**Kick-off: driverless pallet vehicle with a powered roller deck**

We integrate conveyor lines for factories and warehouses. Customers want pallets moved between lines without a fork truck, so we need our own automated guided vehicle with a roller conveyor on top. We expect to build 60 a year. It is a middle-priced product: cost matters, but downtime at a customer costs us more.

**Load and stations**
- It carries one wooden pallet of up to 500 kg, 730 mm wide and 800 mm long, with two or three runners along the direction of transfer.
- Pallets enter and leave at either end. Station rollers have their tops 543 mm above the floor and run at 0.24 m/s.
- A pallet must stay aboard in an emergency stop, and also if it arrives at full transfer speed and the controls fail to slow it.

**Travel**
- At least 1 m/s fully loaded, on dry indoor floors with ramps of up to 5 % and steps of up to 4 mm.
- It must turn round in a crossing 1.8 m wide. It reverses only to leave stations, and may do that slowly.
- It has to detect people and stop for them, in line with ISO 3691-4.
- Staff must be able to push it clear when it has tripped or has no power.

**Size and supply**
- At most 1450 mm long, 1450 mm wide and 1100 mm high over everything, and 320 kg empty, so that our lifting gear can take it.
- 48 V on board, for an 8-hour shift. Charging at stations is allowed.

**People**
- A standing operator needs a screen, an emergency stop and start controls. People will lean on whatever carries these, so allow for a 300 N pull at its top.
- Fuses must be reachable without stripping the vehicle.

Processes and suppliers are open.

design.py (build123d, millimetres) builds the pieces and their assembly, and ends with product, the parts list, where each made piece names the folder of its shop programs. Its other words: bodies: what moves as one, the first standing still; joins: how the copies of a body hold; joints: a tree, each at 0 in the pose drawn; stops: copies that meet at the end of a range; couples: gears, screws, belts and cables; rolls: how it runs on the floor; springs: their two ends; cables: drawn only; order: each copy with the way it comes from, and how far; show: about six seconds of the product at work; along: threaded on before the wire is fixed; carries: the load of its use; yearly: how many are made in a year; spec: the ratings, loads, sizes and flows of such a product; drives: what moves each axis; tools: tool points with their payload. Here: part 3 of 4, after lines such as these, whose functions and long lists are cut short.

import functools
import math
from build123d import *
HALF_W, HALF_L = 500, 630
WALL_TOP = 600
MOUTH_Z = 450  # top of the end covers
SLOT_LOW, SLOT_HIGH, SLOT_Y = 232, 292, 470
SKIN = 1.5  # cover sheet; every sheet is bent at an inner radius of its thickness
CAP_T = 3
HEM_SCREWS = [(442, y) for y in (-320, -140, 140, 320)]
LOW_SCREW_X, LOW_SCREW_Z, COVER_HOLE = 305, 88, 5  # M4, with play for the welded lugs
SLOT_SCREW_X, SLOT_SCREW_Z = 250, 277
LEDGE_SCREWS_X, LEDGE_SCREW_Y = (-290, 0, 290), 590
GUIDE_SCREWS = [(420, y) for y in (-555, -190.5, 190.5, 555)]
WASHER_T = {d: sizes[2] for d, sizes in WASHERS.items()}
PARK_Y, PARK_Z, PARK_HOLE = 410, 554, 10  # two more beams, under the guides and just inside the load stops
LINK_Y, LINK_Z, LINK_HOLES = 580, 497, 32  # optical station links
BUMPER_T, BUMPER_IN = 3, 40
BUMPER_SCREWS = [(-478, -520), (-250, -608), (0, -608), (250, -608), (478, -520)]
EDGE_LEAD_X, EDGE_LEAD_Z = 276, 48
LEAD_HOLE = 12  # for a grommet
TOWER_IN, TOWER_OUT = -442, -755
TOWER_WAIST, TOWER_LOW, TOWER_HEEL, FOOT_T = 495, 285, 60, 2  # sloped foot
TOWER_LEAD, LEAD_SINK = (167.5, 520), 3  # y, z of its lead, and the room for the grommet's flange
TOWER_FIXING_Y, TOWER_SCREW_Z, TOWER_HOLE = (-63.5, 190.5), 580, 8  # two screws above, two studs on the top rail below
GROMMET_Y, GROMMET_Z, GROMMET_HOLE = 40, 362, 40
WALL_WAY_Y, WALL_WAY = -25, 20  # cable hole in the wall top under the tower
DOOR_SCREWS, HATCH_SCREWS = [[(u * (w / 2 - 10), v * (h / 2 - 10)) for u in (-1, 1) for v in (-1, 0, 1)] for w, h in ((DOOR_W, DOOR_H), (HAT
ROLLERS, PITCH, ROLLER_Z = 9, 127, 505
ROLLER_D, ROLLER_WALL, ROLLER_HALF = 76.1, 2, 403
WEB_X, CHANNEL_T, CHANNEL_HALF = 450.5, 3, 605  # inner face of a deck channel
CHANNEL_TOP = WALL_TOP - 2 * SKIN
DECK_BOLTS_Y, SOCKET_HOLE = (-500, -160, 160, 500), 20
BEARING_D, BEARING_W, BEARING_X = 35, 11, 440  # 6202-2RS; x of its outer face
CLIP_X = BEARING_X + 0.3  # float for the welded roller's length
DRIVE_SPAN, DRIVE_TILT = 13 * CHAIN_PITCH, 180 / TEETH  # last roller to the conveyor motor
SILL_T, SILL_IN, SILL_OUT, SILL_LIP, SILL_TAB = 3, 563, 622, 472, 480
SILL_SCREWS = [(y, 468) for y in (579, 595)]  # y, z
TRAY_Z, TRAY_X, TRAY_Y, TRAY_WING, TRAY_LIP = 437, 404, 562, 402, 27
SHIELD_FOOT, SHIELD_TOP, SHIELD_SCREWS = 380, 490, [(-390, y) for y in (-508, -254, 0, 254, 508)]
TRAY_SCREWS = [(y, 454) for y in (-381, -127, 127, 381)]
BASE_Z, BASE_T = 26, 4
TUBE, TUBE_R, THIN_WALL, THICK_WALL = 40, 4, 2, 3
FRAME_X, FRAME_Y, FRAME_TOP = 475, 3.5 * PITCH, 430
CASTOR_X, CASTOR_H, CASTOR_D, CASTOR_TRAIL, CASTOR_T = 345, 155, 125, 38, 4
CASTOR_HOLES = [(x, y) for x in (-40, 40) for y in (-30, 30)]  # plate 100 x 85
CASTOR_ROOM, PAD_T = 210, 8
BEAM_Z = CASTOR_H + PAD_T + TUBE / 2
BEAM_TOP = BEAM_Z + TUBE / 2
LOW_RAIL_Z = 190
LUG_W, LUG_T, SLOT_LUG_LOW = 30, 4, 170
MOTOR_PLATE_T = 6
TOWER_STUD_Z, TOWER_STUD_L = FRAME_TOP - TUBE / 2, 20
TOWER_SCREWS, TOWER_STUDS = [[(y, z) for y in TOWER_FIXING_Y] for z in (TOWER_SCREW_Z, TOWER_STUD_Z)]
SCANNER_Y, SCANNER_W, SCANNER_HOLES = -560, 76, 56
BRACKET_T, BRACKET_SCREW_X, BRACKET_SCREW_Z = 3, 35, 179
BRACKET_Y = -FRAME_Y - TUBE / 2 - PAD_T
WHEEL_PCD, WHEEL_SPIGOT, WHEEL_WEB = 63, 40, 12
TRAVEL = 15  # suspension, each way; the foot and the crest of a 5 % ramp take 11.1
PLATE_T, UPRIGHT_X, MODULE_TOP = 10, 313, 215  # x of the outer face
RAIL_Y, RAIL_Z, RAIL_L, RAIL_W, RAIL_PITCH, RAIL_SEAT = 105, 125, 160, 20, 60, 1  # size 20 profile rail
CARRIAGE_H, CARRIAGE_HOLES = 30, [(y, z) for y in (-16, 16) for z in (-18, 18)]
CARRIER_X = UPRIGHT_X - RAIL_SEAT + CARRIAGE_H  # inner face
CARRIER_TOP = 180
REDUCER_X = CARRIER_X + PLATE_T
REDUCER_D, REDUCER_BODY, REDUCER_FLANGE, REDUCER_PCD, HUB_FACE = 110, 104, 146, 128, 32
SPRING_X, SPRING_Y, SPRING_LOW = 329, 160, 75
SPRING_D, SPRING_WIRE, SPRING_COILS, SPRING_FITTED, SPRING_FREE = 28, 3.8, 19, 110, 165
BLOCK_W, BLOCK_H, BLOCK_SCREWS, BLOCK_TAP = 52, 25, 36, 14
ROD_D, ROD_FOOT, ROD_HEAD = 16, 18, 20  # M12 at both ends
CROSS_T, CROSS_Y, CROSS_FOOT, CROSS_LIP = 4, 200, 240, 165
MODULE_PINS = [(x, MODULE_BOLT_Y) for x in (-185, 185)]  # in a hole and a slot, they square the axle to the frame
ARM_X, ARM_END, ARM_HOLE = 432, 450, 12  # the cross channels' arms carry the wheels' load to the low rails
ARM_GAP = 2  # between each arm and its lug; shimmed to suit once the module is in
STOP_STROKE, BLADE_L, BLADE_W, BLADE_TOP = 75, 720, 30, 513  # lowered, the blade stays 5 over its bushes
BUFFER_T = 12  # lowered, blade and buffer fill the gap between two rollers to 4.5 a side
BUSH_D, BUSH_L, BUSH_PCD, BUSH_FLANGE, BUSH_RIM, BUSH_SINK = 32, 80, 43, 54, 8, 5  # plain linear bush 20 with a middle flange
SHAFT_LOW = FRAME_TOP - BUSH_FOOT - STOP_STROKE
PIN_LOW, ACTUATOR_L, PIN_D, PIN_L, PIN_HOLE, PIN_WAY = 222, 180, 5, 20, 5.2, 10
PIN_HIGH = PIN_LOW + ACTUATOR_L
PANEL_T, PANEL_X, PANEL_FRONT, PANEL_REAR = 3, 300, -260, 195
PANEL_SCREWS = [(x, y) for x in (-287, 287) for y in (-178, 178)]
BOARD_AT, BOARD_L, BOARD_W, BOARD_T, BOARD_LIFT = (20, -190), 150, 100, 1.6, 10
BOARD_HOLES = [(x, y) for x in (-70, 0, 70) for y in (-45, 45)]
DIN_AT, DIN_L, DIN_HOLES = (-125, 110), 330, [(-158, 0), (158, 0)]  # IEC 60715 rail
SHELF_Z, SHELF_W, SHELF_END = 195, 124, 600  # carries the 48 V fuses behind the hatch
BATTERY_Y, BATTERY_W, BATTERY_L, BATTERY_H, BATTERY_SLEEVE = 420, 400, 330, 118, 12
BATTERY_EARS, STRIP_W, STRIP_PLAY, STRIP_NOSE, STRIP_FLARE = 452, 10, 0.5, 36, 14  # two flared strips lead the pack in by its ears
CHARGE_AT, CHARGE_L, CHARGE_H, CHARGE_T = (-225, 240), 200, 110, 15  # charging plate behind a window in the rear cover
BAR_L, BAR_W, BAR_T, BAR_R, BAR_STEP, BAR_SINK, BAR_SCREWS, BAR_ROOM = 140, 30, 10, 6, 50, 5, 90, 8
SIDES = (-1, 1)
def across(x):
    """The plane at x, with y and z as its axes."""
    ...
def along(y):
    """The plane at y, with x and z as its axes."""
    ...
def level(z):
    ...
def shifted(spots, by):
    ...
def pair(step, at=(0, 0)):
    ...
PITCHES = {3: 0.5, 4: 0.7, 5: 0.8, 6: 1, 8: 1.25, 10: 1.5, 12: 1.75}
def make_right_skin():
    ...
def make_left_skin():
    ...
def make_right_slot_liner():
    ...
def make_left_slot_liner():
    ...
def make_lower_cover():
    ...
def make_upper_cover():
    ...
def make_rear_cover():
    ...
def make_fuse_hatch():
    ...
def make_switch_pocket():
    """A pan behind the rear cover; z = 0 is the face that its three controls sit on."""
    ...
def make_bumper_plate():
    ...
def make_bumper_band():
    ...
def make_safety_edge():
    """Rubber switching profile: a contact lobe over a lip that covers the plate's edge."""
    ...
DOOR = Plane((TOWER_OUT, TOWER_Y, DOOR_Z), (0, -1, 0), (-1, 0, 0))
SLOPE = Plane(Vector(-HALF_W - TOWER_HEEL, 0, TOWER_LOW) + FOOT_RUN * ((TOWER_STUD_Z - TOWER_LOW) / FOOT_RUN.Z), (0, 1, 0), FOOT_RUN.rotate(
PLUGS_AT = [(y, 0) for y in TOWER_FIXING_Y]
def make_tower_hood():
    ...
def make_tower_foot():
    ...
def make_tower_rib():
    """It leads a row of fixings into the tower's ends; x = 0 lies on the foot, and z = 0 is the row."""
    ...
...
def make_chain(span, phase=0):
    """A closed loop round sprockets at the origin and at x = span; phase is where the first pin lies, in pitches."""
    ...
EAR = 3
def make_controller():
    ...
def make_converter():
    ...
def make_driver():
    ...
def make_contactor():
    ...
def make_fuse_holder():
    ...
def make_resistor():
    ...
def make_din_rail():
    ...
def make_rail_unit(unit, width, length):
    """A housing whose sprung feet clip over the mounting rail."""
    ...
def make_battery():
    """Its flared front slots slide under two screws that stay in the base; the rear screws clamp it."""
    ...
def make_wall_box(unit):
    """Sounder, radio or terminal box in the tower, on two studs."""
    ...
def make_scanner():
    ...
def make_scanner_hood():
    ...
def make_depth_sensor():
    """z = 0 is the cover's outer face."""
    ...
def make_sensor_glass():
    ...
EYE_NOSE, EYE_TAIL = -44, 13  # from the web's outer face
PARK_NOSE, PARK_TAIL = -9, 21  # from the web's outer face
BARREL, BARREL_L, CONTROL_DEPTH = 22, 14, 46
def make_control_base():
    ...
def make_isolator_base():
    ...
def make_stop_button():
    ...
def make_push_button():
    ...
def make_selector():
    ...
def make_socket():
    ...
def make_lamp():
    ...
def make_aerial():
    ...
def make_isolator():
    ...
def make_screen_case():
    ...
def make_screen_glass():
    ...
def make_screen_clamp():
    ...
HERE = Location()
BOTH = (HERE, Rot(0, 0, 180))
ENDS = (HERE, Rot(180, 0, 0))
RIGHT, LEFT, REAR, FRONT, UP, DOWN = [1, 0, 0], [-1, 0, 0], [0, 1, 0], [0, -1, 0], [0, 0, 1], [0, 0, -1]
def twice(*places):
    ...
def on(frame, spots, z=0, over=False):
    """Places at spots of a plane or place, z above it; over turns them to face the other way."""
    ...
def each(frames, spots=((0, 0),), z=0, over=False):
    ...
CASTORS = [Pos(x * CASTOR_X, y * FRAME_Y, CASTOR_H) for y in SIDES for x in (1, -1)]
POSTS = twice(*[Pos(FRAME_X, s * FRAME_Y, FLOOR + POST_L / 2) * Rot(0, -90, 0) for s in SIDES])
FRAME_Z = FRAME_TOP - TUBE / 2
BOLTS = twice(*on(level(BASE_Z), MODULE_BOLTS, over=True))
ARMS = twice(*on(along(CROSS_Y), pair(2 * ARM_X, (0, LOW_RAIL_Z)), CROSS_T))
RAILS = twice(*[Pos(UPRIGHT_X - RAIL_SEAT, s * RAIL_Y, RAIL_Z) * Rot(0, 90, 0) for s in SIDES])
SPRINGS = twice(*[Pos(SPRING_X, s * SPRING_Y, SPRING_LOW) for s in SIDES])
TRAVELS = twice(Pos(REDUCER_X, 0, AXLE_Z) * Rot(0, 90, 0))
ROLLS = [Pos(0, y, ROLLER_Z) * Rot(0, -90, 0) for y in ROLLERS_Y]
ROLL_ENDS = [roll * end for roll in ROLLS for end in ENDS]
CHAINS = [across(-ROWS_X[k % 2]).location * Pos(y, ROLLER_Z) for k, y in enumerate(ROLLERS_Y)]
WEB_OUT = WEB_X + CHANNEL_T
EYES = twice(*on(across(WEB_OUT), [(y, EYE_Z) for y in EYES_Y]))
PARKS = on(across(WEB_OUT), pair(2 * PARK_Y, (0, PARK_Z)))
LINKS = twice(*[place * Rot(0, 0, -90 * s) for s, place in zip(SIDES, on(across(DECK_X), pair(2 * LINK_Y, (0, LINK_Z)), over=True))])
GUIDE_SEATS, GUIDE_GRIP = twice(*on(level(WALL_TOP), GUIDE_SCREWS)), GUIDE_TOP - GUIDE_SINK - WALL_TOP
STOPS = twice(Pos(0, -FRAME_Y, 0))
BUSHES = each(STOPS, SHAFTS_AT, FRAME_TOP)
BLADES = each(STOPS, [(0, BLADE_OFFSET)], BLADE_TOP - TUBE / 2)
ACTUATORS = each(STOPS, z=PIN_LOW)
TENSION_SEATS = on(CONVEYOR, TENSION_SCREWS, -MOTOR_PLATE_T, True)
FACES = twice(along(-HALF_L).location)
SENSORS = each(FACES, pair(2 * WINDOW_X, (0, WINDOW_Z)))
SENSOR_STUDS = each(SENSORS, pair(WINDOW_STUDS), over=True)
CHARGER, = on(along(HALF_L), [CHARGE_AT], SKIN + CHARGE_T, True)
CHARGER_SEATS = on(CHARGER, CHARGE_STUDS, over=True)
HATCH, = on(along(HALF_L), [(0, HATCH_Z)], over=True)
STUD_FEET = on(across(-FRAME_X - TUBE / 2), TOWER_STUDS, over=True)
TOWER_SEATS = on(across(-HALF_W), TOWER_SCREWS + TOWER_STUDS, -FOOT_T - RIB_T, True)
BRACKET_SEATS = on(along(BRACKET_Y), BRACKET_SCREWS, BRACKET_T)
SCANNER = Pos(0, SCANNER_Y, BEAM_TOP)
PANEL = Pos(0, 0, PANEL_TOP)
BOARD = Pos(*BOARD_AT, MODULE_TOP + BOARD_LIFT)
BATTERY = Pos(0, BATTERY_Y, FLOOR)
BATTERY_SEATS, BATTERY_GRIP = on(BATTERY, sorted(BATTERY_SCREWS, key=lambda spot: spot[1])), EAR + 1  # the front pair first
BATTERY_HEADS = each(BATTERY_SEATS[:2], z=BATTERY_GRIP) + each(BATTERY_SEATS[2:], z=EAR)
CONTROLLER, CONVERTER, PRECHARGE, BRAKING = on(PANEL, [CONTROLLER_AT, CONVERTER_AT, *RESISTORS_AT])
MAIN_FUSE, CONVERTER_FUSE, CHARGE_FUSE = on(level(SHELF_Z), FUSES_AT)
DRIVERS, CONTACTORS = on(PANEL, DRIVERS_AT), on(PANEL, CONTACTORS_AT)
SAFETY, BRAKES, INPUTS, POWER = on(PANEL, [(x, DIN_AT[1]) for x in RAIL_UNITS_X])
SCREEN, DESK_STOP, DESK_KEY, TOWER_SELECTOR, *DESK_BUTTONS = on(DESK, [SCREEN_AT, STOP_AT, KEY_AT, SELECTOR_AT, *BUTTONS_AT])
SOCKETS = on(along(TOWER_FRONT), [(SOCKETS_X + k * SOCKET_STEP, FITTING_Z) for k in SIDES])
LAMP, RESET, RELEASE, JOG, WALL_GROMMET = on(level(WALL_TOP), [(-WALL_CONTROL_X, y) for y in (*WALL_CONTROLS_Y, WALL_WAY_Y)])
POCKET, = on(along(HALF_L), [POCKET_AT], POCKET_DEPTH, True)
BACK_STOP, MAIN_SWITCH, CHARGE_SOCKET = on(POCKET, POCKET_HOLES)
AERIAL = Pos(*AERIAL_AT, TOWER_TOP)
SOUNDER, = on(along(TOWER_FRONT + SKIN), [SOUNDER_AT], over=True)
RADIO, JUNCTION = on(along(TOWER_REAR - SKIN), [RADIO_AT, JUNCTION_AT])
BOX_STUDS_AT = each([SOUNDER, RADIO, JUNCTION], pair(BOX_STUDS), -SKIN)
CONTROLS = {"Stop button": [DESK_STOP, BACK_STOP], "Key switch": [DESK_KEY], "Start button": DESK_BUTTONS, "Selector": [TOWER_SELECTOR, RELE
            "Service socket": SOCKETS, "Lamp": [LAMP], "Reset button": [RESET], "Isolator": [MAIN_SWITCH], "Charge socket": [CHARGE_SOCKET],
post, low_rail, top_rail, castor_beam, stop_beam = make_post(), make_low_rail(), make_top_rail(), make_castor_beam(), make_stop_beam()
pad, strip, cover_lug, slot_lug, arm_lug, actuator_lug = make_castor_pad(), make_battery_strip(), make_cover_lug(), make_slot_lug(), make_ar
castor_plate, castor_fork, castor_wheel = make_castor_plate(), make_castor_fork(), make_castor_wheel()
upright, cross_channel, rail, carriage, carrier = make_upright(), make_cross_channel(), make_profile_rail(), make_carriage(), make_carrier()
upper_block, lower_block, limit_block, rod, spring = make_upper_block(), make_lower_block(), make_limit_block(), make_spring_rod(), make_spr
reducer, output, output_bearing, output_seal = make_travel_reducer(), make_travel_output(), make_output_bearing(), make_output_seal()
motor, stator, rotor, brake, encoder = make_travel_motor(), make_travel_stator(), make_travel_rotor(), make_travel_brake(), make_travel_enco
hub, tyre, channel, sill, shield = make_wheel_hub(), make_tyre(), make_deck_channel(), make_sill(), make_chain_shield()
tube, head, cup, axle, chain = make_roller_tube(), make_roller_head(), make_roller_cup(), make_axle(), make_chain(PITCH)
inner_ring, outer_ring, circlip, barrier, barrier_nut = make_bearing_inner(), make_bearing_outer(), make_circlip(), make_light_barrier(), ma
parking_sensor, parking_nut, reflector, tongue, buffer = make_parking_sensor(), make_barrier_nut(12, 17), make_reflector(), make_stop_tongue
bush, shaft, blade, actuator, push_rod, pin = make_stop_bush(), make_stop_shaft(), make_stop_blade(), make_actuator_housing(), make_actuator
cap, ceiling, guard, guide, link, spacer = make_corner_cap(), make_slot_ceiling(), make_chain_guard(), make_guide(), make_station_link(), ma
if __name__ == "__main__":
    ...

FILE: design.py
    bumper_plate, bumper_band, edge, sensor, glass = make_bumper_plate(), make_bumper_band(), make_safety_edge(), make_depth_sensor(), make_sensor_glass()
    stud, standoff, driver, contactor, bar, box = make_stud(4, 10), make_board_standoff(), make_driver(), make_contactor(), make_charge_bar(), make_wall_box("box")
    base, stop_button, push_button, selector, socket = make_control_base(), make_stop_button(), make_push_button(), make_selector(), make_socket()
    fuse, guide_sleeve, terminal_sleeve, battery_sleeve = make_fuse_holder(), make_sleeve(GUIDE_GRIP), make_sleeve(CHARGE_T - BAR_SINK), make_sleeve(BATTERY_GRIP, BATTERY_SLEEVE)
    rib, weld_stud, stud_spacer, hole_plug, shim, resistor = make_tower_rib(), make_weld_stud(), make_stud_spacer(), make_hole_plug(), make_arm_shim(), make_resistor()
    cap_screw, button_screw = make_cap_screw, make_button_screw

    assembly = Compound(children=[
        HERE * make_base_plate(),  # Base plate-1
        *[place * post for place in POSTS],  # Post
        *[place * low_rail for place in twice(Pos(FRAME_X, 0, LOW_RAIL_Z) * Rot(0, 0, 90))],  # Low rail
        *[place * top_rail for place in twice(Pos(FRAME_X, 0, FRAME_Z) * Rot(0, 0, 90))],  # Top rail
        *[place * castor_beam for place in each(STOPS, z=BEAM_Z)],  # Castor beam
        *[place * stop_beam for place in each(STOPS, z=FRAME_Z)],  # Stop beam
        *[place * pad for place in CASTORS],  # Castor pad
        along(BRACKET_Y).location * Pos(0, BRACKET_SCREW_Z, -PAD_T) * make_scanner_pad(),  # Scanner pad-1
        *[place * arm_lug for place in twice(*[Pos(s * ARM_X, CROSS_Y + ARM_GAP + PLATE_T / 2, LOW_RAIL_Z) * Rot(0, -90 * s, 0) for s in SIDES])],  # Arm lug
        *[place * cover_lug for place in twice(*[Pos(s * LOW_SCREW_X, SKIN + LUG_T / 2 - HALF_L, LOW_SCREW_Z) for s in SIDES])],  # Cover lug
        *[place * slot_lug for place in on(STOPS[0], pair(2 * SLOT_SCREW_X, (0, -(TUBE + LUG_T) / 2)), SLOT_SCREW_Z)],  # Slot lug
        *[place * Rot(0, 0, 90) * actuator_lug for place in ACTUATORS],  # Actuator lug
        HERE * make_motor_plate(),  # Motor plate-1
        Pos(0, 0, SHELF_Z) * make_fuse_shelf(),  # Fuse shelf-1
        *[BATTERY * Pos(0, 0, BASE_T / 2) * Rot(0, turn, 0) * Pos(BATTERY_EARS / 2 + STRIP_PLAY, 0) * strip for turn in (0, 180)],  # Battery strip
        *[place * weld_stud for place in STUD_FEET],  # Tower stud
        *[place * pin for place in on(level(BASE_Z), MODULE_PINS, PIN_L / 2)],  # Module pin
        *[place * castor_plate for place in CASTORS],  # Castor plate
        *[place * castor_fork for place in CASTORS],  # Castor fork
        *[place * CASTOR_AXLE.location * castor_wheel for place in CASTORS],  # Castor wheel
        *[place * cap_screw(8, 12) for place in each(CASTORS, CASTOR_HOLES, -CASTOR_T, True)],  # Castor screw

        *[place * upright for place in twice(Pos(UPRIGHT_X, 0, 0))],  # Upright
        *[place * cross_channel for place in BOTH],  # Cross channel
        *[place * rail for place in RAILS],  # Profile rail
        *[place * cap_screw(5, 16) for place in twice(*on(across(UPRIGHT_X - RAIL_SEAT), RAIL_SCREWS, 9))],  # Rail screw
        *[place * carriage for place in RAILS],  # Carriage
        *[place * carrier for place in twice(Pos(CARRIER_X, 0, 0))],  # Carrier
        *[place * cap_screw(5, 10) for place in twice(*on(across(REDUCER_X), CARRIAGE_SCREWS, -CARRIAGE_SINK))],  # Carriage screw
        *[place * upper_block for place in each(SPRINGS, [(UPRIGHT_X - SPRING_X, 0)], SPRING_FITTED)],  # Upper block
        *[place * cap_screw(8, 20) for place in twice(*on(across(UPRIGHT_X), UPPER_SCREWS, -PLATE_T, True))],  # Upper block screw
        *[place * BOTH[1] * lower_block for place in each(SPRINGS, [(CARRIER_X - SPRING_X, 0)], -BLOCK_H)],  # Lower block
        *[place * cap_screw(8, 20) for place in twice(*on(across(REDUCER_X), LOWER_SCREWS))],  # Lower block screw
        *[place * limit_block for place in twice(Pos(UPRIGHT_X, 0, CARRIER_TOP + TRAVEL))],  # Limit block
        *[place * cap_screw(8, 20) for place in twice(*on(across(UPRIGHT_X), LIMIT_SCREWS, -PLATE_T, True))],  # Limit block screw
        *[place * rod for place in SPRINGS],  # Spring rod
        *[place * spring for place in SPRINGS],  # Spring
        *[place * make_washer(12) for place in each(SPRINGS, z=ROD_L)],  # Rod washer
        *[place * make_nut(12, True) for place in each(SPRINGS, z=ROD_L + WASHER_T[12])],  # Rod nut
        *[place * reducer for place in TRAVELS],  # Travel reducer
        *[place * output for place in TRAVELS],  # Travel output
        *[place * Pos(0, 0, z) * output_bearing for place in TRAVELS for z in (-26, 6)],  # Output bearing
        *[place * output_seal for place in each(TRAVELS, z=22)],  # Output seal
        *[place * motor for place in TRAVELS],  # Travel motor
        *[place * stator for place in TRAVELS],  # Travel stator
        *[place * rotor for place in TRAVELS],  # Travel rotor
        *[place * brake for place in TRAVELS],  # Travel brake
        *[place * encoder for place in TRAVELS],  # Travel encoder
        *[place * cap_screw(8, 20) for place in each(TRAVELS, REDUCER_SCREWS, 10)],  # Reducer screw
        *[place * hub for place in TRAVELS],  # Wheel hub
        *[place * tyre for place in TRAVELS],  # Tyre
        *[place * cap_screw(8, 25) for place in each(TRAVELS, WHEEL_SCREWS, HUB_FACE + WHEEL_WEB)],  # Wheel screw
        *[place * button_screw(8, 20) for place in BOLTS],  # Module bolt
        *[place * make_washer(8) for place in each(BOLTS, z=-BASE_T - CROSS_T, over=True)],  # Module washer
        *[place * make_nut(8, True) for place in each(BOLTS, z=-BASE_T - CROSS_T - WASHER_T[8], over=True)],  # Module nut
        *[place * shim for place in each(ARMS, z=-CROSS_T, over=True)],  # Arm shim
        *[place * make_washer(10) for place in ARMS],  # Arm washer
        *[place * cap_screw(10, 20) for place in each(ARMS, z=WASHER_T[10])],  # Arm screw

        *[place * channel for place in BOTH],  # Deck channel
        *[place * sill for place in BOTH[::-1]],  # Sill
        *[place * make_clinch_nut(5) for place in twice(*on(across(WEB_X), [(s * y, z) for s in SIDES for y, z in SILL_SCREWS], -SILL_T, True))],  # Sill nut
        *[place * make_clinch_nut(5) for place in twice(*on(level(SILL_Z), [(x, -LEDGE_SCREW_Y) for x in LEDGE_SCREWS_X], over=True))],  # Ledge nut
        *[place * button_screw(5, 8) for place in twice(*on(across(WEB_OUT), [(s * y, z) for s in SIDES for y, z in SILL_SCREWS]))],  # Sill screw
        HERE * make_tray(),  # Tray-1
        *[place * make_clinch_nut(5) for place in twice(*on(across(WEB_X), TRAY_SCREWS, -SKIN, True))],  # Tray nut
        *[place * button_screw(5, 8) for place in twice(*on(across(WEB_OUT), TRAY_SCREWS))],  # Tray screw
        *[place * make_clinch_nut(5) for place in twice(*on(level(TRAY_Z), SHIELD_SCREWS, over=True))],  # Shield nut
        *[place * shield for place in BOTH],  # Chain shield
        *[place * button_screw(5, 8) for place in twice(*on(level(TRAY_Z), SHIELD_SCREWS, 2 * SKIN))],  # Shield screw

        *[place * make_grommet(LEAD_HOLE, CHANNEL_T) for place in twice(*on(across(WEB_OUT), pair(2 * LINK_Y, (0, LINK_Z))))],  # Link grommet
        *[place * tube for place in ROLLS],  # Roller tube
        *[place * head for place in each(ROLL_ENDS[0::2], z=ROLLER_HALF)],  # Roller head
        *[place * cup for place in each(ROLL_ENDS[1::2], z=ROLLER_HALF)],  # Roller cup
        *[place * outer_ring for place in each(ROLL_ENDS, z=BEARING_X - BEARING_W)],  # Bearing outer ring
        *[place * inner_ring for place in each(ROLL_ENDS, z=BEARING_X - BEARING_W)],  # Bearing inner ring
        *[place * axle for place in ROLLS],  # Axle
        *[place * circlip for place in each(ROLL_ENDS, z=CLIP_X + 0.05)],  # Circlip
        *[place * cap_screw(8, 20) for place in each(ROLL_ENDS, z=WEB_OUT)],  # Axle screw
        *[place * chain for place in CHAINS[:-1]],  # Chain
        CHAINS[-1] * Rot(0, 0, DRIVE_TILT - 90) * make_chain(DRIVE_SPAN, 0.5),  # Drive chain-1
        *[place * barrier for place in EYES],  # Light barrier
        *[place * Pos(0, 0, z) * barrier_nut for place in EYES for z in (0, -CHANNEL_T - 4)],  # Barrier nut
        *[place * parking_sensor for place in PARKS],  # Parking sensor
        *[place * Pos(0, 0, z) * parking_nut for place in PARKS for z in (0, -CHANNEL_T - 4)],  # Parking nut
        *[place * reflector for place in on(across(-WEB_X), pair(2 * PARK_Y, (0, PARK_Z)))],  # Reflector
        *[place * make_clinch_nut(6) for place in twice(*on(level(CHANNEL_TOP), GUIDE_SCREWS, -CHANNEL_T, True))],  # Guide nut
        *[place * make_clinch_nut(6) for place in on(across(-WEB_X), TOWER_SCREWS)],  # Tower nut
        *[place * spacer for place in on(across(-WEB_OUT), TOWER_SCREWS, over=True)],  # Tower spacer
        *[place * cap_screw(8, 16) for place in twice(*on(level(FRAME_TOP), [(FRAME_X, y) for y in DECK_BOLTS_Y], CHANNEL_T))],  # Deck bolt
        *[place * make_nut(8, True) for place in twice(*on(level(FRAME_TOP), [(FRAME_X, y) for y in DECK_BOLTS_Y], -THIN_WALL, True))],  # Deck nut
        CONVEYOR * make_conveyor_gearhead(),  # Conveyor gearhead-1
        CONVEYOR * make_conveyor_shaft(),  # Conveyor shaft-1
        CONVEYOR * make_conveyor_motor(),  # Conveyor motor-1
        CONVEYOR * make_conveyor_rotor(),  # Conveyor rotor-1
        CONVEYOR * make_gearhead_plate(),  # Gearhead plate-1
        *[place * make_washer(5) for place in on(CONVEYOR, CONVEYOR_SCREWS, MOTOR_PLATE_T)],  # Gearhead washer
        *[place * cap_screw(5, 16) for place in on(CONVEYOR, CONVEYOR_SCREWS, MOTOR_PLATE_T + WASHER_T[5])],  # Gearhead screw
        CONVEYOR * make_key(),  # Key-1
        CONVEYOR * make_motor_sprocket(),  # Motor sprocket-1
        CONVEYOR * Pos(KEY_TOP + 12, 0, SET_SCREW_Z) * Rot(0, 90, 0) * make_set_screw(6, 12),  # Set screw-1
        *[place * make_washer(6) for place in TENSION_SEATS],  # Tension washer
        *[place * cap_screw(6, 14) for place in each(TENSION_SEATS, z=WASHER_T[6])],  # Tension screw

        *[place * bush for place in BUSHES],  # Stop bush
        *[place * cap_screw(5, 10) for place in each(BUSHES, BUSH_SCREWS, BUSH_RIM - BUSH_SINK)],  # Bush screw
        *[place * shaft for place in each(STOPS, SHAFTS_AT, SHAFT_LOW)],  # Stop shaft
        *[place * blade for place in BLADES],  # Stop blade
        *[place * tongue for place in each(STOPS, z=PIN_HIGH)],  # Stop tongue
        *[place * buffer for place in each(BLADES, [(0, (BLADE_W + BUFFER_T) / 2)])],  # Stop buffer
        *[place * button_screw(8, 16) for place in each(STOPS, SHAFTS_AT, BLADE_TOP)],  # Blade screw
        *[place * actuator for place in ACTUATORS],  # Actuator
        *[place * push_rod for place in ACTUATORS],  # Actuator rod
        *[place * eye * pin for place in ACTUATORS for eye in (Rot(0, 90, 0), Pos(0, 0, ACTUATOR_L) * Rot(90, 0, 0))],  # Actuator pin

        Pos(0, 0, MODULE_TOP) * make_electrics_plate(),  # Electrics plate-1
        *[place * make_clinch_nut(4) for place in on(PANEL, UNIT_SPOTS + DIN_SPOTS, -PANEL_T, True)],  # Unit nut
        *[place * cap_screw(4, 8) for place in on(PANEL, PANEL_SCREWS)],  # Plate screw
        CONTROLLER * make_controller(),  # Controller-1
        CONVERTER * make_converter(),  # Converter-1
        *[place * driver for place in DRIVERS[:2]],  # Servo driver
        DRIVERS[2] * driver,  # Conveyor driver-1
        *[place * contactor for place in CONTACTORS],  # Contactor
        PRECHARGE * resistor,  # Precharge resistor-1
        BRAKING * resistor,  # Braking resistor-1
        *[place * cap_screw(4, 8) for place in on(PANEL, UNIT_SPOTS, EAR)],  # Unit screw
        PANEL * Pos(*DIN_AT) * make_din_rail(),  # Mounting rail-1
        *[place * cap_screw(4, 6) for place in on(PANEL, DIN_SPOTS, 1)],  # Mounting rail screw
        SAFETY * make_rail_unit("safety", 90, 100),  # Safety controller-1
        BRAKES * make_rail_unit("brakes", 45, 70),  # Brake module-1
        INPUTS * make_rail_unit("inputs", 70, 100),  # Input module-1
        POWER * make_rail_unit("power", 84, 70),  # Power terminals-1
        *[place * standoff for place in on(level(MODULE_TOP), BOARD_SPOTS)],  # Standoff
        BOARD * make_interface_board(),  # Interface board-1
        *[place * cap_screw(3, 6) for place in on(BOARD, BOARD_HOLES, BOARD_T)],  # Board screw
        MAIN_FUSE * fuse,  # Main fuse-1
        CONVERTER_FUSE * fuse,  # Converter fuse-1
        CHARGE_FUSE * fuse,  # Charge fuse-1
        *[place * cap_screw(4, 8) for place in on(level(SHELF_Z), FUSE_SPOTS, EAR)],  # Fuse screw
        BATTERY * make_battery(),  # Battery-1
        *[place * make_clinch_nut(6) for place in each(BATTERY_SEATS, z=-BASE_T, over=True)],  # Battery nut
        *[place * battery_sleeve for place in BATTERY_SEATS[:2]],  # Battery sleeve
        *[place * make_large_washer() for place in BATTERY_HEADS],  # Battery washer
        *[place * cap_screw(6, 14) for place in each(BATTERY_HEADS, z=WASHER_T[6])],  # Battery screw
        HERE * make_scanner_bracket(),  # Scanner bracket-1
        *[place * make_washer(5) for place in BRACKET_SEATS],  # Bracket washer
        *[place * cap_screw(5, 10) for place in each(BRACKET_SEATS, z=WASHER_T[5])],  # Bracket screw
        SCANNER * make_scanner(),  # Scanner-1
        SCANNER * make_scanner_hood(),  # Scanner hood-1
        *[place * cap_screw(5, 10) for place in on(level(BEAM_TOP), SCANNER_SCREWS, -BRACKET_T, True)],  # Scanner screw

        *[place * guard for place in BOTH],  # Chain guard
        *[place * link for place in LINKS],  # Station link
        *[place * cap_screw(3, 8) for place in each(LINKS, pair(LINK_HOLES), -SKIN, True)],  # Link screw
        HERE * make_right_skin(),  # Right skin-1
        HERE * make_left_skin(),  # Left skin-1
        *[place * cap for place in twice(*[Pos(0, 0, WALL_TOP - CAP_T / 2) * end * Pos(HALF_W, HALF_L) for end in ENDS])],  # Corner cap
        HERE * make_right_slot_liner(),  # Right slot liner-1
        HERE * make_left_slot_liner(),  # Left slot liner-1
        *[Pos(0, 0, SLOT_HIGH + SKIN / 2) * Rot(0, turn, 0) * ceiling for turn in (0, 180)],  # Slot ceiling
        *[place * make_hexagon_bolt(4, 6) for place in twice(*on(level(BASE_Z), HEM_SCREWS, -SKIN, True))],  # Hem screw
        *[place * guide for place in BOTH],  # Guide
        *[place * guide_sleeve for place in GUIDE_SEATS],  # Guide sleeve
        *[place * make_large_washer() for place in each(GUIDE_SEATS, z=GUIDE_GRIP)],  # Guide washer
        *[place * cap_screw(6, 30) for place in each(GUIDE_SEATS, z=GUIDE_GRIP + WASHER_T[6])],  # Guide screw
        HERE * make_lower_cover(),  # Lower cover-1
        HERE * make_upper_cover(),  # Upper cover-1
        HERE * make_rear_cover(),  # Rear cover-1
        POCKET * make_switch_pocket(),  # Switch pocket-1
        *[place * button_screw(4, 6) for place in each(FACES, pair(2 * LOW_SCREW_X, (0, LOW_SCREW_Z)))],  # Cover screw
        *[place * button_screw(4, 8) for place in on(along(-SLOT_Y), pair(2 * SLOT_SCREW_X, (0, SLOT_SCREW_Z)), SKIN)],  # Slot screw
        *[place * button_screw(5, 8) for place in twice(*on(level(MOUTH_Z), [(x, -LEDGE_SCREW_Y) for x in LEDGE_SCREWS_X]))],  # Ledge screw
        *[place * stud for place in SENSOR_STUDS],  # Sensor stud
        *[place * sensor for place in SENSORS],  # Depth sensor
        *[place * glass for place in SENSORS],  # Sensor glass
        *[place * make_nut(4) for place in each(SENSOR_STUDS, z=SKIN + EAR)],  # Sensor nut
        *[place * make_clinch_nut(4) for place in on(HATCH, HATCH_SCREWS, -SKIN, True)],  # Hatch nut
        HATCH * make_fuse_hatch(),  # Fuse hatch-1
        *[place * button_screw(4, 6) for place in on(HATCH, HATCH_SCREWS, SKIN)],  # Hatch screw
        *[place * make_stud(5, 25) for place in each(CHARGER_SEATS, z=-CHARGE_T - SKIN)],  # Insulator stud
        CHARGER * make_charge_insulator(),  # Charge insulator-1
        *[place * make_washer(5) for place in CHARGER_SEATS],  # Insulator washer
        *[place * make_nut(5) for place in each(CHARGER_SEATS, z=WASHER_T[5])],  # Insulator nut
        *[place * bar for place in on(CHARGER, BARS_AT, CHARGE_T - BAR_SINK)],  # Charge bar
        *[place * terminal_sleeve for place in on(CHARGER, BAR_SPOTS)],  # Terminal sleeve
        *[place * make_washer(6) for place in on(CHARGER, BAR_SPOTS, over=True)],  # Terminal washer
        *[place * cap_screw(6, 20) for place in on(CHARGER, BAR_SPOTS, -WASHER_T[6], True)],  # Terminal screw
        *[place * make_grommet(LEAD_HOLE, SKIN) for place in each(FACES, [(EDGE_LEAD_X, EDGE_LEAD_Z)]) + on(across(TOWER_OUT), [TOWER_LEAD], over=True)],  # Edge grommet
        *[place * bumper_plate for place in BOTH],  # Bumper plate
        *[place * bumper_band for place in BOTH],  # Bumper band
        *[place * edge for place in BOTH],  # Safety edge
        *[place * make_hexagon_bolt(4, 8) for place in twice(*on(level(BASE_Z), BUMPER_SCREWS, -BUMPER_T, True))],  # Bumper screw

        HERE * make_tower_hood(),  # Tower hood-1
        HERE * make_tower_foot(),  # Tower foot-1
        HERE * make_tower_front(),  # Tower front-1
        HERE * make_tower_rear(),  # Tower rear-1
        HERE * make_tower_edge(),  # Tower edge-1
        *[Pos(-HALF_W - FOOT_T, 0, z) * rib for z in (TOWER_SCREW_Z, TOWER_STUD_Z)],  # Tower rib
        *[place * stud_spacer for place in STUD_FEET],  # Stud spacer
        *[place * make_large_washer() for place in TOWER_SEATS],  # Tower washer
        *[place * cap_screw(6, 20) for place in each(TOWER_SEATS[:2], z=WASHER_T[6])],  # Tower screw
        *[place * make_nut(6, True) for place in each(TOWER_SEATS[2:], z=WASHER_T[6])],  # Stud nut
        *[place * hole_plug for place in on(SLOPE, PLUGS_AT)],  # Hole plug
        *[place * make_clinch_nut(4) for place in on(DOOR, DOOR_SCREWS, -SKIN, True)],  # Door nut
        DOOR.location * make_tower_door(),  # Tower door-1
        *[place * button_screw(4, 6) for place in on(DOOR, DOOR_SCREWS, SKIN)],  # Door screw
        Pos(-HALF_W - FOOT_T, GROMMET_Y, GROMMET_Z) * Rot(0, -90, 0) * make_grommet(GROMMET_HOLE, FOOT_T),  # Tower grommet-1
        WALL_GROMMET * make_grommet(WALL_WAY, SKIN),  # Wall grommet-1
        *[place * stud for place in BOX_STUDS_AT],  # Box stud
        SOUNDER * box,  # Sounder-1
        RADIO * box,  # Radio-1
        JUNCTION * make_wall_box("junction"),  # Junction box-1
        *[place * make_nut(4) for place in each(BOX_STUDS_AT, z=SKIN + EAR)],  # Box nut
        SCREEN * make_screen_case(),  # Screen-1
        SCREEN * make_screen_glass(),  # Screen glass-1
        SCREEN * make_screen_clamp(),  # Screen clamp-1
        *[place * stop_button for place in CONTROLS["Stop button"]],  # Stop button
        *[place * base for place in CONTROLS["Stop button"]],  # Stop button base
        DESK_KEY * selector,  # Key switch-1
        DESK_KEY * base,  # Key switch base-1
        *[place * push_button for place in DESK_BUTTONS],  # Start button
        *[place * base for place in DESK_BUTTONS],  # Start button base
        *[place * selector for place in CONTROLS["Selector"]],  # Selector
        *[place * base for place in CONTROLS["Selector"]],  # Selector base
        *[place * socket for place in SOCKETS],  # Service socket
        *[place * base for place in SOCKETS],  # Service socket base
        LAMP * make_lamp(),  # Lamp-1
        LAMP * base,  # Lamp base-1
        RESET * push_button,  # Reset button-1
        RESET * base,  # Reset button base-1
        MAIN_SWITCH * make_isolator(),  # Isolator-1
        MAIN_SWITCH * make_isolator_base(),  # Isolator base-1
        CHARGE_SOCKET * socket,  # Charge socket-1
        CHARGE_SOCKET * base,  # Charge socket base-1
        AERIAL * make_aerial(),  # Aerial-1
        AERIAL * base,  # Aerial base-1
    ])


# ---------------------------------------------------------------- What the pieces are

def names(piece, *numbers):
    return [f"{piece}-{k}" for k in numbers]


def batch(unit=0, **counts):
    """Copies of the given unit, where each unit has so many of each piece."""
    return [f"{piece.replace('_', ' ')}-{unit * count + k + 1}" for piece, count in counts.items() for k in range(count)]


def thread(male, d, start, end, pitch=None):
    return {"male": male, "d": d, "pitch": pitch or PITCHES[d], "from": list(start), "to": list(end)}


def taps(d, spots, z0, z1):
    return [thread(False, d, (*spot, z0), (*spot, z1)) for spot in spots]


def made(material, finish, *pieces):
    return {piece: {"folder": piece.lower().replace(" ", "_"), "material": material, "finish": finish} for piece in pieces}


def standard(name, *pieces, **more):
    return {piece: {"bought": name, **more} for piece in pieces}


def unit(name, **parts):
    """A bought unit; each part is (material, finish, grams) and, if it has any, its threads."""
    return {piece.replace("_", " "): {"bought": name, **dict(zip(("material", "finish", "grams", "threads"), facts))} for piece, facts in parts.items()}


def panel_unit(piece, name, finish, base_grams=35):
    barrel = lambda male: [thread(male, BARREL, (0, 0, -SKIN), (0, 0, -BARREL_L), 1.5)]
    return unit(name, **{piece: ("PC", finish, 25, barrel(True)), piece + " base": ("PA6", BLACK, base_grams, barrel(False))})


WHITE, GREY, ZINC, BLACK, STEEL, ALLOY = "#f1f1ec paint", "dark grey paint", "zinc steel", "black plastic", "steel", "aluminium"
PIECES = {
    **made("mild steel S235", GREY, "Base plate", "Post", "Low rail", "Top rail", "Castor beam", "Stop beam", "Castor pad", "Scanner pad",
           "Cover lug", "Slot lug", "Arm lug", "Actuator lug", "Motor plate", "Fuse shelf", "Battery strip"),
    **made("mild steel S235", ZINC, "Upright", "Cross channel", "Carrier", "Upper block", "Lower block", "Limit block", "Sill", "Scanner bracket", "Roller tube", "Gearhead plate"),
    **made("mild steel S235", WHITE, "Tower rib"),
    **made("structural steel S355", ZINC, "Deck channel", "Stop blade", "Stop tongue", "Roller head", "Roller cup"),
    **made("steel C45", "blackened steel", "Spring rod", "Axle"),
    **made("hardened shaft steel", STEEL, "Stop shaft"),
    **made("spring steel", ZINC, "Spring"),
    **made("steel DC01", WHITE, "Right skin", "Left skin", "Corner cap", "Right slot liner", "Left slot liner", "Slot ceiling", "Chain guard", "Lower cover", "Upper cover", "Rear cover",
           "Switch pocket", "Fuse hatch", "Tower hood", "Tower foot", "Tower front", "Tower rear", "Tower door"),
    **made("aluminium 5052-H32", ALLOY, "Tray", "Chain shield", "Electrics plate"),
    **made("aluminium 5052-H32", "black paint", "Bumper plate", "Bumper band"),
    **made("HDPE", "#14965a plastic", "Guide"),
    **made("acetal (POM)", BLACK, "Charge insulator"),
    **made("copper", "copper", "Charge bar"),
    **made("FR4", "green plastic", "Interface board"),
    **standard("ISO4762 M3x6", "Board screw"),
    **standard("ISO4762 M3x8", "Link screw"),
    **standard("ISO4762 M4x6", "Mounting rail screw"),
    **standard("ISO4762 M4x8", "Plate screw", "Unit screw", "Fuse screw"),
    **standard("ISO4762 M5x10", "Carriage screw", "Bush screw", "Bracket screw", "Scanner screw"),
    **standard("ISO4762 M5x16", "Rail screw", "Gearhead screw"),
    **standard("ISO4762 M6x14", "Battery screw", "Tension screw"),
    **standard("ISO4762 M6x20", "Terminal screw", "Tower screw"),
    **standard("ISO4762 M6x30", "Guide screw"),
    **standard("ISO4762 M8x12", "Castor screw"),
    **standard("ISO4762 M8x16", "Deck bolt"),
    **standard("ISO4762 M8x20", "Upper block screw", "Lower block screw", "Limit block screw", "Reducer screw", "Axle screw"),
    **standard("ISO4762 M8x25", "Wheel screw"),
    **standard("ISO4762 M10x20", "Arm screw"),
    **standard("ISO4017 M4x6", "Hem screw", finish=ZINC),
    **standard("ISO4017 M4x8", "Bumper screw", finish=ZINC),
    **standard("ISO7380 M4x6", "Cover screw", "Door screw", "Hatch screw", finish=ZINC),
    **standard("ISO7380 M4x8", "Slot screw", finish=ZINC),
    **standard("ISO7380 M5x8", "Sill screw", "Tray screw", "Shield screw", "Ledge screw", finish=ZINC),
    **standard("ISO7380 M8x16", "Blade screw", finish=ZINC),
    **standard("ISO7380 M8x20", "Module bolt"),
    **standard("ISO4026 M6x12", "Set screw"),
    **standard("ISO4032 M4", "Sensor nut", "Box nut"),
    **standard("ISO4032 M5", "Insulator nut"),
    **standard("ISO7040 M6", "Stud nut"),
    **standard("ISO7040 M8", "Module nut", "Deck nut"),
    **standard("ISO7040 M12", "Rod nut"),
    **standard("ISO7089 M5", "Gearhead washer", "Bracket washer", "Insulator washer"),
    **standard("ISO7089 M6", "Terminal washer", "Tension washer"),
    **standard("ISO7089 M8", "Module washer"),
    **standard("ISO7089 M10", "Arm washer"),
    **standard("ISO7089 M12", "Rod washer"),
    **standard("CLINCH M4", "Door nut", "Hatch nut", "Unit nut"),
    **standard("CLINCH M5", "Tray nut", "Shield nut", "Sill nut", "Ledge nut"),
    **standard("CLINCH M6", "Guide nut", "Tower nut", "Battery nut"),
    **standard("STUD M4x10", "Sensor stud", "Box stud"),
    **standard("STUD M5x25", "Insulator stud"),
    **standard("STANDOFF M3x10", "Standoff"),
    **standard("BEARING 6202", "Bearing outer ring", "Bearing inner ring"),
    **unit("shaft circlip DIN 471 15 x 1, groove 14.3 x 1.1", Circlip=("spring steel", "blackened steel", 0.7)),
    **unit("weld stud M6 x 20, ISO 13918 PT, steel 4.8, copper plated", Tower_stud=("mild steel S235", "copper plated steel", 3.7, [thread(True, 6, (0, 0, 2), (0, 0, TOWER_STUD_L))])),
    **unit("hole plug 30 mm, flat head 35, panel 0.8 to 3.2", Hole_plug=("pa66", "white plastic", 2.7)),
    **unit("pack of steel shim washers 24 x 10.5, 2 thick in all", Arm_shim=(STEEL, STEEL, 5.7)),
    **unit("round-ended shaft key 5 x 5 x 20", Key=(STEEL, STEEL, 4)),
    **unit("roll pin 5 x 20, slotted, spring steel", Actuator_pin=("spring steel", "blackened steel", 2)),
    **unit("roll pin 5 x 20, slotted, spring steel, plated", Module_pin=("spring steel", ZINC, 2)),
    **unit("hexagon standoff M6 x 45, male and female, steel", Tower_spacer=(STEEL, ZINC, 28, [thread(True, 6, (0, 0, 0), (0, 0, -SPACER_STUD)), *taps(6, [(0, 0)], SPACER_L, SPACER_L - 16)])),
    **unit("vehicle swivel castor 125 x 40 polyurethane, heavy fork, plate 100 x 85, 155 high, 300 kg",
           Castor_plate=(STEEL, ZINC, 370), Castor_fork=(STEEL, ZINC, 540), Castor_wheel=("polyurethane", "#a8322a plastic", 450)),
    **unit("profile rail and carriage 20, standard, 160 long, 17.8 kN", Profile_rail=(STEEL, STEEL, 350),
           Carriage=(STEEL, STEEL, 300, taps(5, [(z, y) for y, z in CARRIAGE_HOLES], CARRIAGE_H, CARRIAGE_H - 6))),
    **unit("servo gear motor 48 V 750 W 3000 rpm with planetary reducer 25:1, 24 V spring brake and 2500-line encoder",
           Travel_reducer=(STEEL, STEEL, 2200), Travel_output=(STEEL, STEEL, 1900, taps(8, WHEEL_SCREWS, HUB_FACE, HUB_FACE - 18)),
           Output_bearing=(STEEL, STEEL, 250), Output_seal=("rubber NBR", "black rubber", 25), Travel_motor=(ALLOY, "black paint", 650), Travel_stator=("copper", "copper", 1100),
           Travel_rotor=(STEEL, STEEL, 850), Travel_brake=(STEEL, "blackened steel", 700), Travel_encoder=("PA6", BLACK, 120)),
    **unit("drive wheel 200 x 50, polyurethane 93 Shore A on an aluminium hub, 600 kg", Wheel_hub=(ALLOY, ALLOY, 1150), Tyre=("polyurethane", "#c8802a plastic", 520)),
    **unit("brushless gear motor 48 V 200 W 3000 rpm with planetary gearbox 50:1, 24 V brake and Hall sensors",
           Conveyor_gearhead=(STEEL, STEEL, 850, taps(5, CONVEYOR_SCREWS, 0, -12)), Conveyor_shaft=(STEEL, STEEL, 500), Conveyor_motor=(ALLOY, "black paint", 1250), Conveyor_rotor=(STEEL, STEEL, 350)),
    **unit("sprocket ISO 606 08B-1, 16 teeth, bore 14 with keyway and M6", Motor_sprocket=("steel C45", "blackened steel", 330, [thread(False, 6, (22.5, 0, SET_SCREW_Z), (KEY_TOP + 0.3, 0, SET_SCREW_Z))])),
    **unit("roller chain ISO 606 08B-1, 36 links, 18 kN", Chain=(STEEL, "blackened steel", 320)),
    **unit("roller chain ISO 606 08B-1, 42 links, 18 kN", Drive_chain=(STEEL, "blackened steel", 370)),
    **unit("plain linear bush 20 x 32 x 80 in a housing with a round middle flange, polymer liners", Stop_bush=(ALLOY, ALLOY, 130)),
    **unit("buffer strip 40 x 12, cellular polyurethane with a wear skin, self-adhesive", Stop_buffer=("polyurethane", "#d8c48a plastic", 170)),
    **unit("electric linear actuator 24 V 2 A, 200 N, 45 mm/s, stroke 75, self-locking, with end switches and their signal lead", Actuator=(ALLOY, ALLOY, 790), Actuator_rod=(ALLOY, ALLOY, 120)),
    **unit("battery pack LiFePO4 48 V 40 Ah, 80 A, 150 A for 10 s, with handles, protection circuit (BMS), thermistors and CAN", Battery=(STEEL, "#2a4f8f paint", 21000)),
    **unit("mobile robot controller 24 V 12 W, with inertial sensor, 2 CAN, 2 Ethernet, 16 inputs and 16 outputs", Controller=(ALLOY, "black paint", 1000)),
    **unit("DC-DC converter 48 V to 24 V, 240 W, 150 % for 3 s, with remote on and off", Converter=(ALLOY, ALLOY, 520)),
    **unit("servo driver 48 V, 20 A, 60 A peak, CANopen, with safe torque off, encoder output and braking chopper", Servo_driver=(ALLOY, "black paint", 450)),
    **unit("brushless driver 48 V, 8 A, 16 A peak, CANopen, with safe torque off and brake output", Conveyor_driver=(ALLOY, "black paint", 400)),
    **unit("DC contactor 48 V 100 A, coil 24 V 4 W, with mirror contact", Contactor=("PA6", BLACK, 190)),
    **unit("wirewound resistor 22 ohm 50 W in an aluminium housing", Precharge_resistor=(ALLOY, ALLOY, 110)),
    **unit("wirewound resistor 2 ohm 100 W, 2 kW for 1 s, in an aluminium housing", Braking_resistor=(ALLOY, ALLOY, 140)),
    **unit("fuse 80 A 80 V DC in its holder", Main_fuse=("PA6", BLACK, 90)),
    **unit("fuse 10 A 80 V DC in its holder", Converter_fuse=("PA6", BLACK, 80)),
    **unit("fuse 30 A 80 V DC in its holder", Charge_fuse=("PA6", BLACK, 85)),
    **unit("mounting rail IEC 60715 35 x 7.5, 330 long", Mounting_rail=(STEEL, ZINC, 110)),
    **unit("modular safety controller 24 V 8 W: 20 inputs, 3 edge evaluators, speed monitor for 2 encoders, 8 outputs of 2 A, relay output 6 A", Safety_controller=("PA6", "yellow plastic", 650)),
    **unit("rail diode module 24 V 3 A, two feeds to two brake coils, with suppressors", Brake_module=("PA6", "grey plastic", 90)),
    **unit("rail input and output module 24 V 2 W, CANopen, 24 inputs with sensor supply, 8 outputs", Input_module=("PA6", "grey plastic", 220)),
    **unit("rail distribution block, two poles, 125 A, with fused outlets", Power_terminals=("PA6", "grey plastic", 300)),
    **unit("safety laser scanner 24 V 5 W, 270 degrees, 8 switched fields of up to 3 m, with Ethernet", Scanner=(ALLOY, GREY, 380, taps(5, shifted(SCANNER_SCREWS, (0, -SCANNER_Y)), 0, 10)), Scanner_hood=("PC", BLACK, 70)),
    **unit("depth sensor 24 V 3 W with switching outputs", Depth_sensor=(ALLOY, "grey paint", 130), Sensor_glass=("glass", BLACK, 6)),
    **unit("light barrier M18 x 1, 24 V 0.5 W, with two nuts", Light_barrier=("brass", "chrome", 45, [thread(True, 18, (0, 0, EYE_NOSE), (0, 0, EYE_TAIL - 3), 1)]),
           Barrier_nut=("brass", "chrome", 8, [thread(False, 18, (0, 0, 0), (0, 0, 4), 1)])),
    **unit("retro-reflective light barrier M12 x 1, 24 V 0.5 W, with two nuts", Parking_sensor=("brass", "chrome", 15, [thread(True, 12, (0, 0, PARK_NOSE), (0, 0, PARK_TAIL - 3), 1)]),
           Parking_nut=("brass", "chrome", 4, [thread(False, 12, (0, 0, 0), (0, 0, 4), 1)])),
    **unit("prism reflector 20, self-adhesive", Reflector=("acrylic", "red plastic", 2)),
    **unit("optical data link 24 V 1 W", Station_link=("PC", BLACK, 20, taps(3, pair(LINK_HOLES), 0, 8))),
    **unit("safety edge switch, rubber profile 18 x 45, 24 V, switches at 3 mm with 10 mm of overtravel", Safety_edge=("rubber EPDM", "black rubber", 720)),
    **unit("safety edge switch, rubber profile 22 x 45 with two moulded corners, 24 V, switches at 3 mm with 10 mm of overtravel", Tower_edge=("rubber EPDM", "black rubber", 500)),
    **unit("rubber grommet for a 40 mm hole, 40 x 30, 2 mm panel", Tower_grommet=("rubber", "black rubber", 7.6)),
    **unit("rubber grommet for a 20 mm hole, 20 x 15, 1.5 mm panel", Wall_grommet=("rubber", "black rubber", 1.9)),
    **unit("rubber grommet for a 12 mm hole, 12 x 6, 1.5 mm panel", Edge_grommet=("rubber", "black rubber", 1)),
    **unit("rubber grommet for a 12 mm hole, 12 x 6, 3 mm panel", Link_grommet=("rubber", "black rubber", 1.2)),
    **unit("spacer tube 10 x 6.4 x 17, steel", Guide_sleeve=(STEEL, ZINC, 6.2)),
    **unit("spacer tube 12 x 6.4 x 4, steel", Battery_sleeve=(STEEL, ZINC, 2.5)),
    **unit("large or penny washer ISO7093 M6, 18 x 1.6, zinc steel", Battery_washer=(STEEL, ZINC, 2.8), Guide_washer=(STEEL, ZINC, 2.8), Tower_washer=(STEEL, ZINC, 2.8)),
    **unit("spacer tube 16 x 8.4 x 3.5, steel", Stud_spacer=(STEEL, ZINC, 4)),
    **unit("spacer tube 10 x 6.4 x 10, brass", Terminal_sleeve=("brass", "brass", 3.9)),
    **unit("voice sounder 24 V 5 W", Sounder=("ABS", BLACK, 150)),
    **unit("wireless client 24 V 5 W with two Ethernet ports", Radio=(ALLOY, "grey paint", 200)),
    **unit("terminal box for 18 leads", Junction_box=("PA6", "grey plastic", 120)),
    **unit("touch screen 24 V 7 W with Ethernet and panel clamp", Screen=("ABS", "#3a3d42 plastic", 480), Screen_glass=("glass", BLACK, 60), Screen_clamp=("PA6", BLACK, 40)),
    **panel_unit("Stop button", "emergency stop button 22 mm, mushroom 40, two NC contacts, 24 V 3 A", "red plastic"),
    **panel_unit("Key switch", "key selector switch 22 mm, 24 V 3 A", "grey plastic"),
    **panel_unit("Start button", "push button 22 mm, white, 24 V 3 A", "white plastic"),
    **panel_unit("Selector", "selector switch 22 mm, 24 V 3 A", "grey plastic"),
    **panel_unit("Service socket", "panel socket 22 mm with dust cap, for pendant or service lead", "grey plastic"),
    **panel_unit("Lamp", "LED signal lamp 24 V 2 W, green dome 46", "#5cf0a0 plastic"),
    **panel_unit("Reset button", "push button 22 mm, red, 24 V 3 A", "red plastic"),
    **panel_unit("Isolator", "battery isolator switch 48 V 100 A, with two M8 studs", "red plastic", 140),
    **panel_unit("Charge socket", "panel socket 22 mm with dust cap, two shrouded poles 48 V 30 A, for a hand charger", "grey plastic"),
    **panel_unit("Aerial", "puck aerial 2.4 and 5 GHz, through-hole", "white plastic"),
}
for piece in ("Circlip", "Tower grommet", "Wall grommet", "Edge grommet", "Link grommet"):
    PIECES[piece]["flexible"] = True
PIECES["Spring rod"]["threads"] = [thread(True, 12, (0, 0, -RELIEF_W), (0, 0, -ROD_FOOT)), thread(True, 12, (0, 0, ROD_L + RELIEF_W), (0, 0, ROD_L + ROD_HEAD))]
PIECES["Lower block"]["threads"] = taps(12, [(CARRIER_X - SPRING_X, 0)], BLOCK_H, 0)

# ---------------------------------------------------------------- How they move

HANDS, MOUTHS = ("right", "left"), ("front", "rear")
BODIES, JOINTS, COUPLES, END_STOPS, DRIVES = {"frame": ["Base plate-1"]}, [], [], [], []


def point(place, *local):
    return [round(v, 3) for v in (place * Pos(*local)).position]


def body(name, kind, carried_by, place, axis, copies, **more):
    BODIES[name] = copies
    JOINTS.append({"name": name, "type": kind, "on": carried_by, "moves": name, "at": point(place), "axis": axis, **more})

# Travel, at 780 kg on a slope of 5 % and 0.5 m/s2: 930 N, or 47 N m a wheel. Springs and its own weight press each wheel down with 1005 N, so both grip with 1205 N;
#   at the foot of that slope, 11.1 lower, with 830 N and 995 N. On its crest the empty vehicle still has 400 N on its castors. Sills up to 5 high are taken at 0.3 m/s or more.
# Conveyor, with 500 kg on wood at 0.3 m/s2: 17 N m; 60 rpm give 0.24 m/s. The pallet is 730 x 800. When its tail clears the entry's light barrier it slows to a creep;
#   at the far parking beam, 13.5 short of the buffer, it stops, and it backs 10 so that both parking beams are clear. A stop moves only while its beam is clear,
#   so never under or against the pallet, and the vehicle travels only with both stops reported up. If the beams fail, buffer and steel give 6 mm to 14.4 J: 4800 N.
for k, hand in enumerate(HANDS):
    slide, wheel, spindle = f"{hand} suspension", f"{hand} wheel", f"{hand} rotor"
    body(slide, "slide", "frame", RAILS[2 * k], UP, batch(
        k, Carrier=1, Carriage=2, Carriage_screw=8, Lower_block=2, Lower_block_screw=4, Spring_rod=2, Rod_washer=2, Rod_nut=2, Travel_reducer=1,
        Output_bearing=2, Output_seal=1, Travel_motor=1, Travel_stator=1, Travel_brake=1, Travel_encoder=1, Reducer_screw=8), range=[-TRAVEL, TRAVEL], holds_by="load")
    body(wheel, "hinge", slide, TRAVELS[k], RIGHT, batch(k, Travel_output=1, Wheel_hub=1, Tyre=1, Wheel_screw=6))
    body(spindle, "hinge", slide, TRAVELS[k], RIGHT, batch(k, Travel_rotor=1))
    COUPLES.append({"follows": spindle, "drive": wheel, "ratio": 25, "between": batch(k, Travel_rotor=1, Travel_output=1), "unit": True})
    END_STOPS += [{"joint": slide, "at": TRAVEL, "between": batch(k, Carrier=1, Limit_block=1)}, {"joint": slide, "at": -TRAVEL, "between": batch(2 * k, Rod_washer=1, Upper_block=1)}]
    DRIVES.append({"joint": wheel, "by": batch(k, Travel_stator=1, Travel_rotor=1), "rated": 54, "peak": 135, "speed": 720, "brake": True})

for k, castor in enumerate(CASTORS):
    body(f"castor {k + 1}", "hinge", "frame", castor, UP, batch(k, Castor_fork=1))
    body(f"castor wheel {k + 1}", "hinge", f"castor {k + 1}", castor * CASTOR_AXLE.location, RIGHT, batch(k, Castor_wheel=1))

body("conveyor", "hinge", "frame", CONVEYOR, RIGHT, batch(Conveyor_shaft=1, Key=1, Motor_sprocket=1, Set_screw=1))
body("conveyor rotor", "hinge", "frame", CONVEYOR, RIGHT, ["Conveyor rotor-1"])
COUPLES.append({"follows": "conveyor rotor", "drive": "conveyor", "ratio": 50, "between": ["Conveyor rotor-1", "Conveyor shaft-1"], "unit": True})
COUPLES.append({"follows": f"roller {ROLLERS}", "drive": "conveyor", "between": [f"Roller head-{ROLLERS}", "Motor sprocket-1"], "belt": "Drive chain-1"})
COUPLES += [{"follows": f"roller {k}", "drive": f"roller {k + 1}", "between": names("Roller head", k, k + 1), "belt": f"Chain-{k}"} for k in range(ROLLERS - 1, 0, -1)]
DRIVES.append({"joint": "conveyor", "by": ["Conveyor motor-1", "Conveyor rotor-1"], "rated": 29, "peak": 45, "speed": 360, "brake": True})
for k, roll in enumerate(ROLLS):
    body(f"roller {k + 1}", "hinge", "frame", roll, RIGHT, batch(k, Roller_tube=1, Roller_head=1, Roller_cup=1, Bearing_outer_ring=2))

for k, mouth in enumerate(MOUTHS):
    body(f"{mouth} stop", "slide", "frame", STOPS[k] * Pos(0, 0, FRAME_TOP), UP,
         batch(k, Stop_blade=1, Stop_tongue=1, Stop_buffer=1, Stop_shaft=2, Blade_screw=2, Actuator_rod=1) + names("Actuator pin", 2 * k + 2), range=[0, STOP_STROKE])
    DRIVES.append({"joint": f"{mouth} stop", "by": batch(k, Actuator=1, Actuator_rod=1), "rated": 200, "peak": 200, "speed": 45,
                   "brake": True})  # it has no brake, but its screw locks itself

# ---------------------------------------------------------------- How they hold together


def joined(kind, first, others):
    return [[first, other, kind] for other in others]


def sill_nuts(end, side):
    return batch(2 * side + (end + side) % 2, Sill_nut=2)


JOINS = [
    *joined("weld", "Base plate-1", batch(Post=4, Cover_lug=4, Battery_strip=2)),
    *[join for k in range(2) for join in (
        *joined("weld", f"Low rail-{k + 1}", batch(k, Post=2) + names("Arm lug", 2 - k, 3 + k)),
        [f"Stop blade-{k + 1}", f"Stop tongue-{k + 1}", "weld"], [f"Stop blade-{k + 1}", f"Stop buffer-{k + 1}", "glue"],
        *joined("weld", f"Tower rib-{k + 1}", batch(Tower_foot=1, Tower_front=1, Tower_rear=1)),
        *joined("press", f"Sill-{k + 1}", sill_nuts(k, 0) + sill_nuts(k, 1) + batch(k, Ledge_nut=3)),
        *joined("weld", f"Top rail-{k + 1}", batch(k, Post=2) + batch(Stop_beam=2)),
        *joined("weld", f"Castor beam-{k + 1}", names("Post", 1 + k, 4 - k) + batch(k, Castor_pad=2, Actuator_lug=1)),
        *joined("weld", f"Upright-{k + 1}", batch(Cross_channel=2)),
        *joined("weld", ("Right skin-1", "Left skin-1")[k], batch(k, Corner_cap=2, Slot_ceiling=1) + [("Right slot liner-1", "Left slot liner-1")[k]]),
        *joined("weld", f"Bumper band-{k + 1}", batch(k, Bumper_plate=1)),
        *joined("glue", f"Bumper band-{k + 1}", batch(k, Safety_edge=1)),  # the edge's foot sits in its own C rail, which is bonded on
        *joined("press", ("Upper cover-1", "Rear cover-1")[k], batch(k, Sensor_stud=4)),
        [f"Actuator-{k + 1}", f"Actuator pin-{2 * k + 1}", "press"], [f"Actuator rod-{k + 1}", f"Actuator pin-{2 * k + 2}", "press"])],
    *joined("weld", "Castor beam-1", batch(Slot_lug=2, Scanner_pad=1)),
    *joined("weld", "Rear cover-1", ["Switch pocket-1"]),
    *joined("weld", "Castor beam-2", ["Fuse shelf-1"]),
    *joined("weld", "Top rail-2", batch(Tower_stud=2)),
    *joined("press", "Base plate-1", batch(Battery_nut=4, Module_pin=2)),
    *joined("weld", "Stop beam-2", ["Motor plate-1"]),
    *[join for k in range(ROLLERS) for join in (
        *joined("weld", f"Roller tube-{k + 1}", batch(k, Roller_head=1, Roller_cup=1)),
        [f"Roller head-{k + 1}", f"Bearing outer ring-{2 * k + 1}", "press"], [f"Roller cup-{k + 1}", f"Bearing outer ring-{2 * k + 2}", "press"])],
    *joined("press", "Tray-1", batch(Tray_nut=8, Shield_nut=10)),
    *joined("press", "Deck channel-1", batch(0, Guide_nut=4)),
    *joined("press", "Deck channel-2", batch(1, Guide_nut=4) + batch(Tower_nut=2)),
    *joined("glue", "Deck channel-2", batch(Reflector=2)),
    *joined("press", "Electrics plate-1", batch(Standoff=6, Unit_nut=len(UNIT_SPOTS + DIN_SPOTS))),
    *joined("press", "Rear cover-1", batch(Insulator_stud=4, Hatch_nut=6)),
    *joined("snap", "Mounting rail-1", batch(Safety_controller=1, Brake_module=1, Input_module=1, Power_terminals=1)),
    *joined("weld", "Tower hood-1", batch(Tower_front=1, Tower_rear=1)),
    *joined("weld", "Tower foot-1", batch(Tower_front=1, Tower_rear=1)),
    *joined("press", "Tower hood-1", batch(Door_nut=6)),
    *joined("press", "Tower front-1", names("Box stud", 1, 2)),
    *joined("press", "Tower rear-1", names("Box stud", 3, 4, 5, 6)),
    *joined("snap", "Tower foot-1", batch(Hole_plug=2)),
    *joined("snap", "Deck channel-1", batch(0, Link_grommet=2)),
    *joined("snap", "Deck channel-2", batch(1, Link_grommet=2)),
    ["Lower cover-1", "Edge grommet-1", "snap"], ["Rear cover-1", "Edge grommet-2", "snap"], ["Left skin-1", "Wall grommet-1", "snap"], ["Tower foot-1", "Tower grommet-1", "snap"],
    ["Tower hood-1", "Edge grommet-3", "snap"], *joined("glue", "Tower edge-1", batch(Tower_hood=1, Tower_front=1, Tower_rear=1)),
    ["Screen-1", "Screen clamp-1", "clamp"],  # the frame's own jack screws are left out
    ["Screen-1", "Screen glass-1", "glue"],
]

# ---------------------------------------------------------------- How they go together
# Spring rods, the set screw and every screw of the running gear, deck and stops that has no locking nut get medium thread locker.
# Once the drive chain is closed, its slack is set at the four tension screws, from the open rear.


def put(copies, way=None, travel=40, **more):
    return {"put": copies, **({"from": way, "travel": travel} if way else {}), **more}


def group(name, steps, way, travel, **more):
    """What is built aside, and the step that puts it in."""
    return [{"group": name, "steps": steps}, put(["@" + name], way, travel, **more)]


def back(way):
    return [-v for v in way]


def facing(place):
    return [round(v, 4) for v in Plane(place).z_dir]


def by_door(copies, start, way, clear=30):
    """Into the tower by its service opening, and from its middle to their place."""
    lifted, middle = Vector(start) + Vector(way) * clear, DOOR.origin + Vector(130, 0, 0)
    return put(copies, path=[[round(v, 2) for v in move] for move in (lifted - Vector(start), middle - lifted, (-250, 0, 0))])


def control_steps(piece, k=0, in_tower=False):
    place, base = CONTROLS[piece][k], [f"{piece} base-{k + 1}"]
    out = facing(place)
    return [put([f"{piece}-{k + 1}"], out, 20), by_door(base, point(place), back(out)) if in_tower else put(base, back(out), 20)]


OUT, END = (RIGHT, LEFT), (FRONT, REAR)
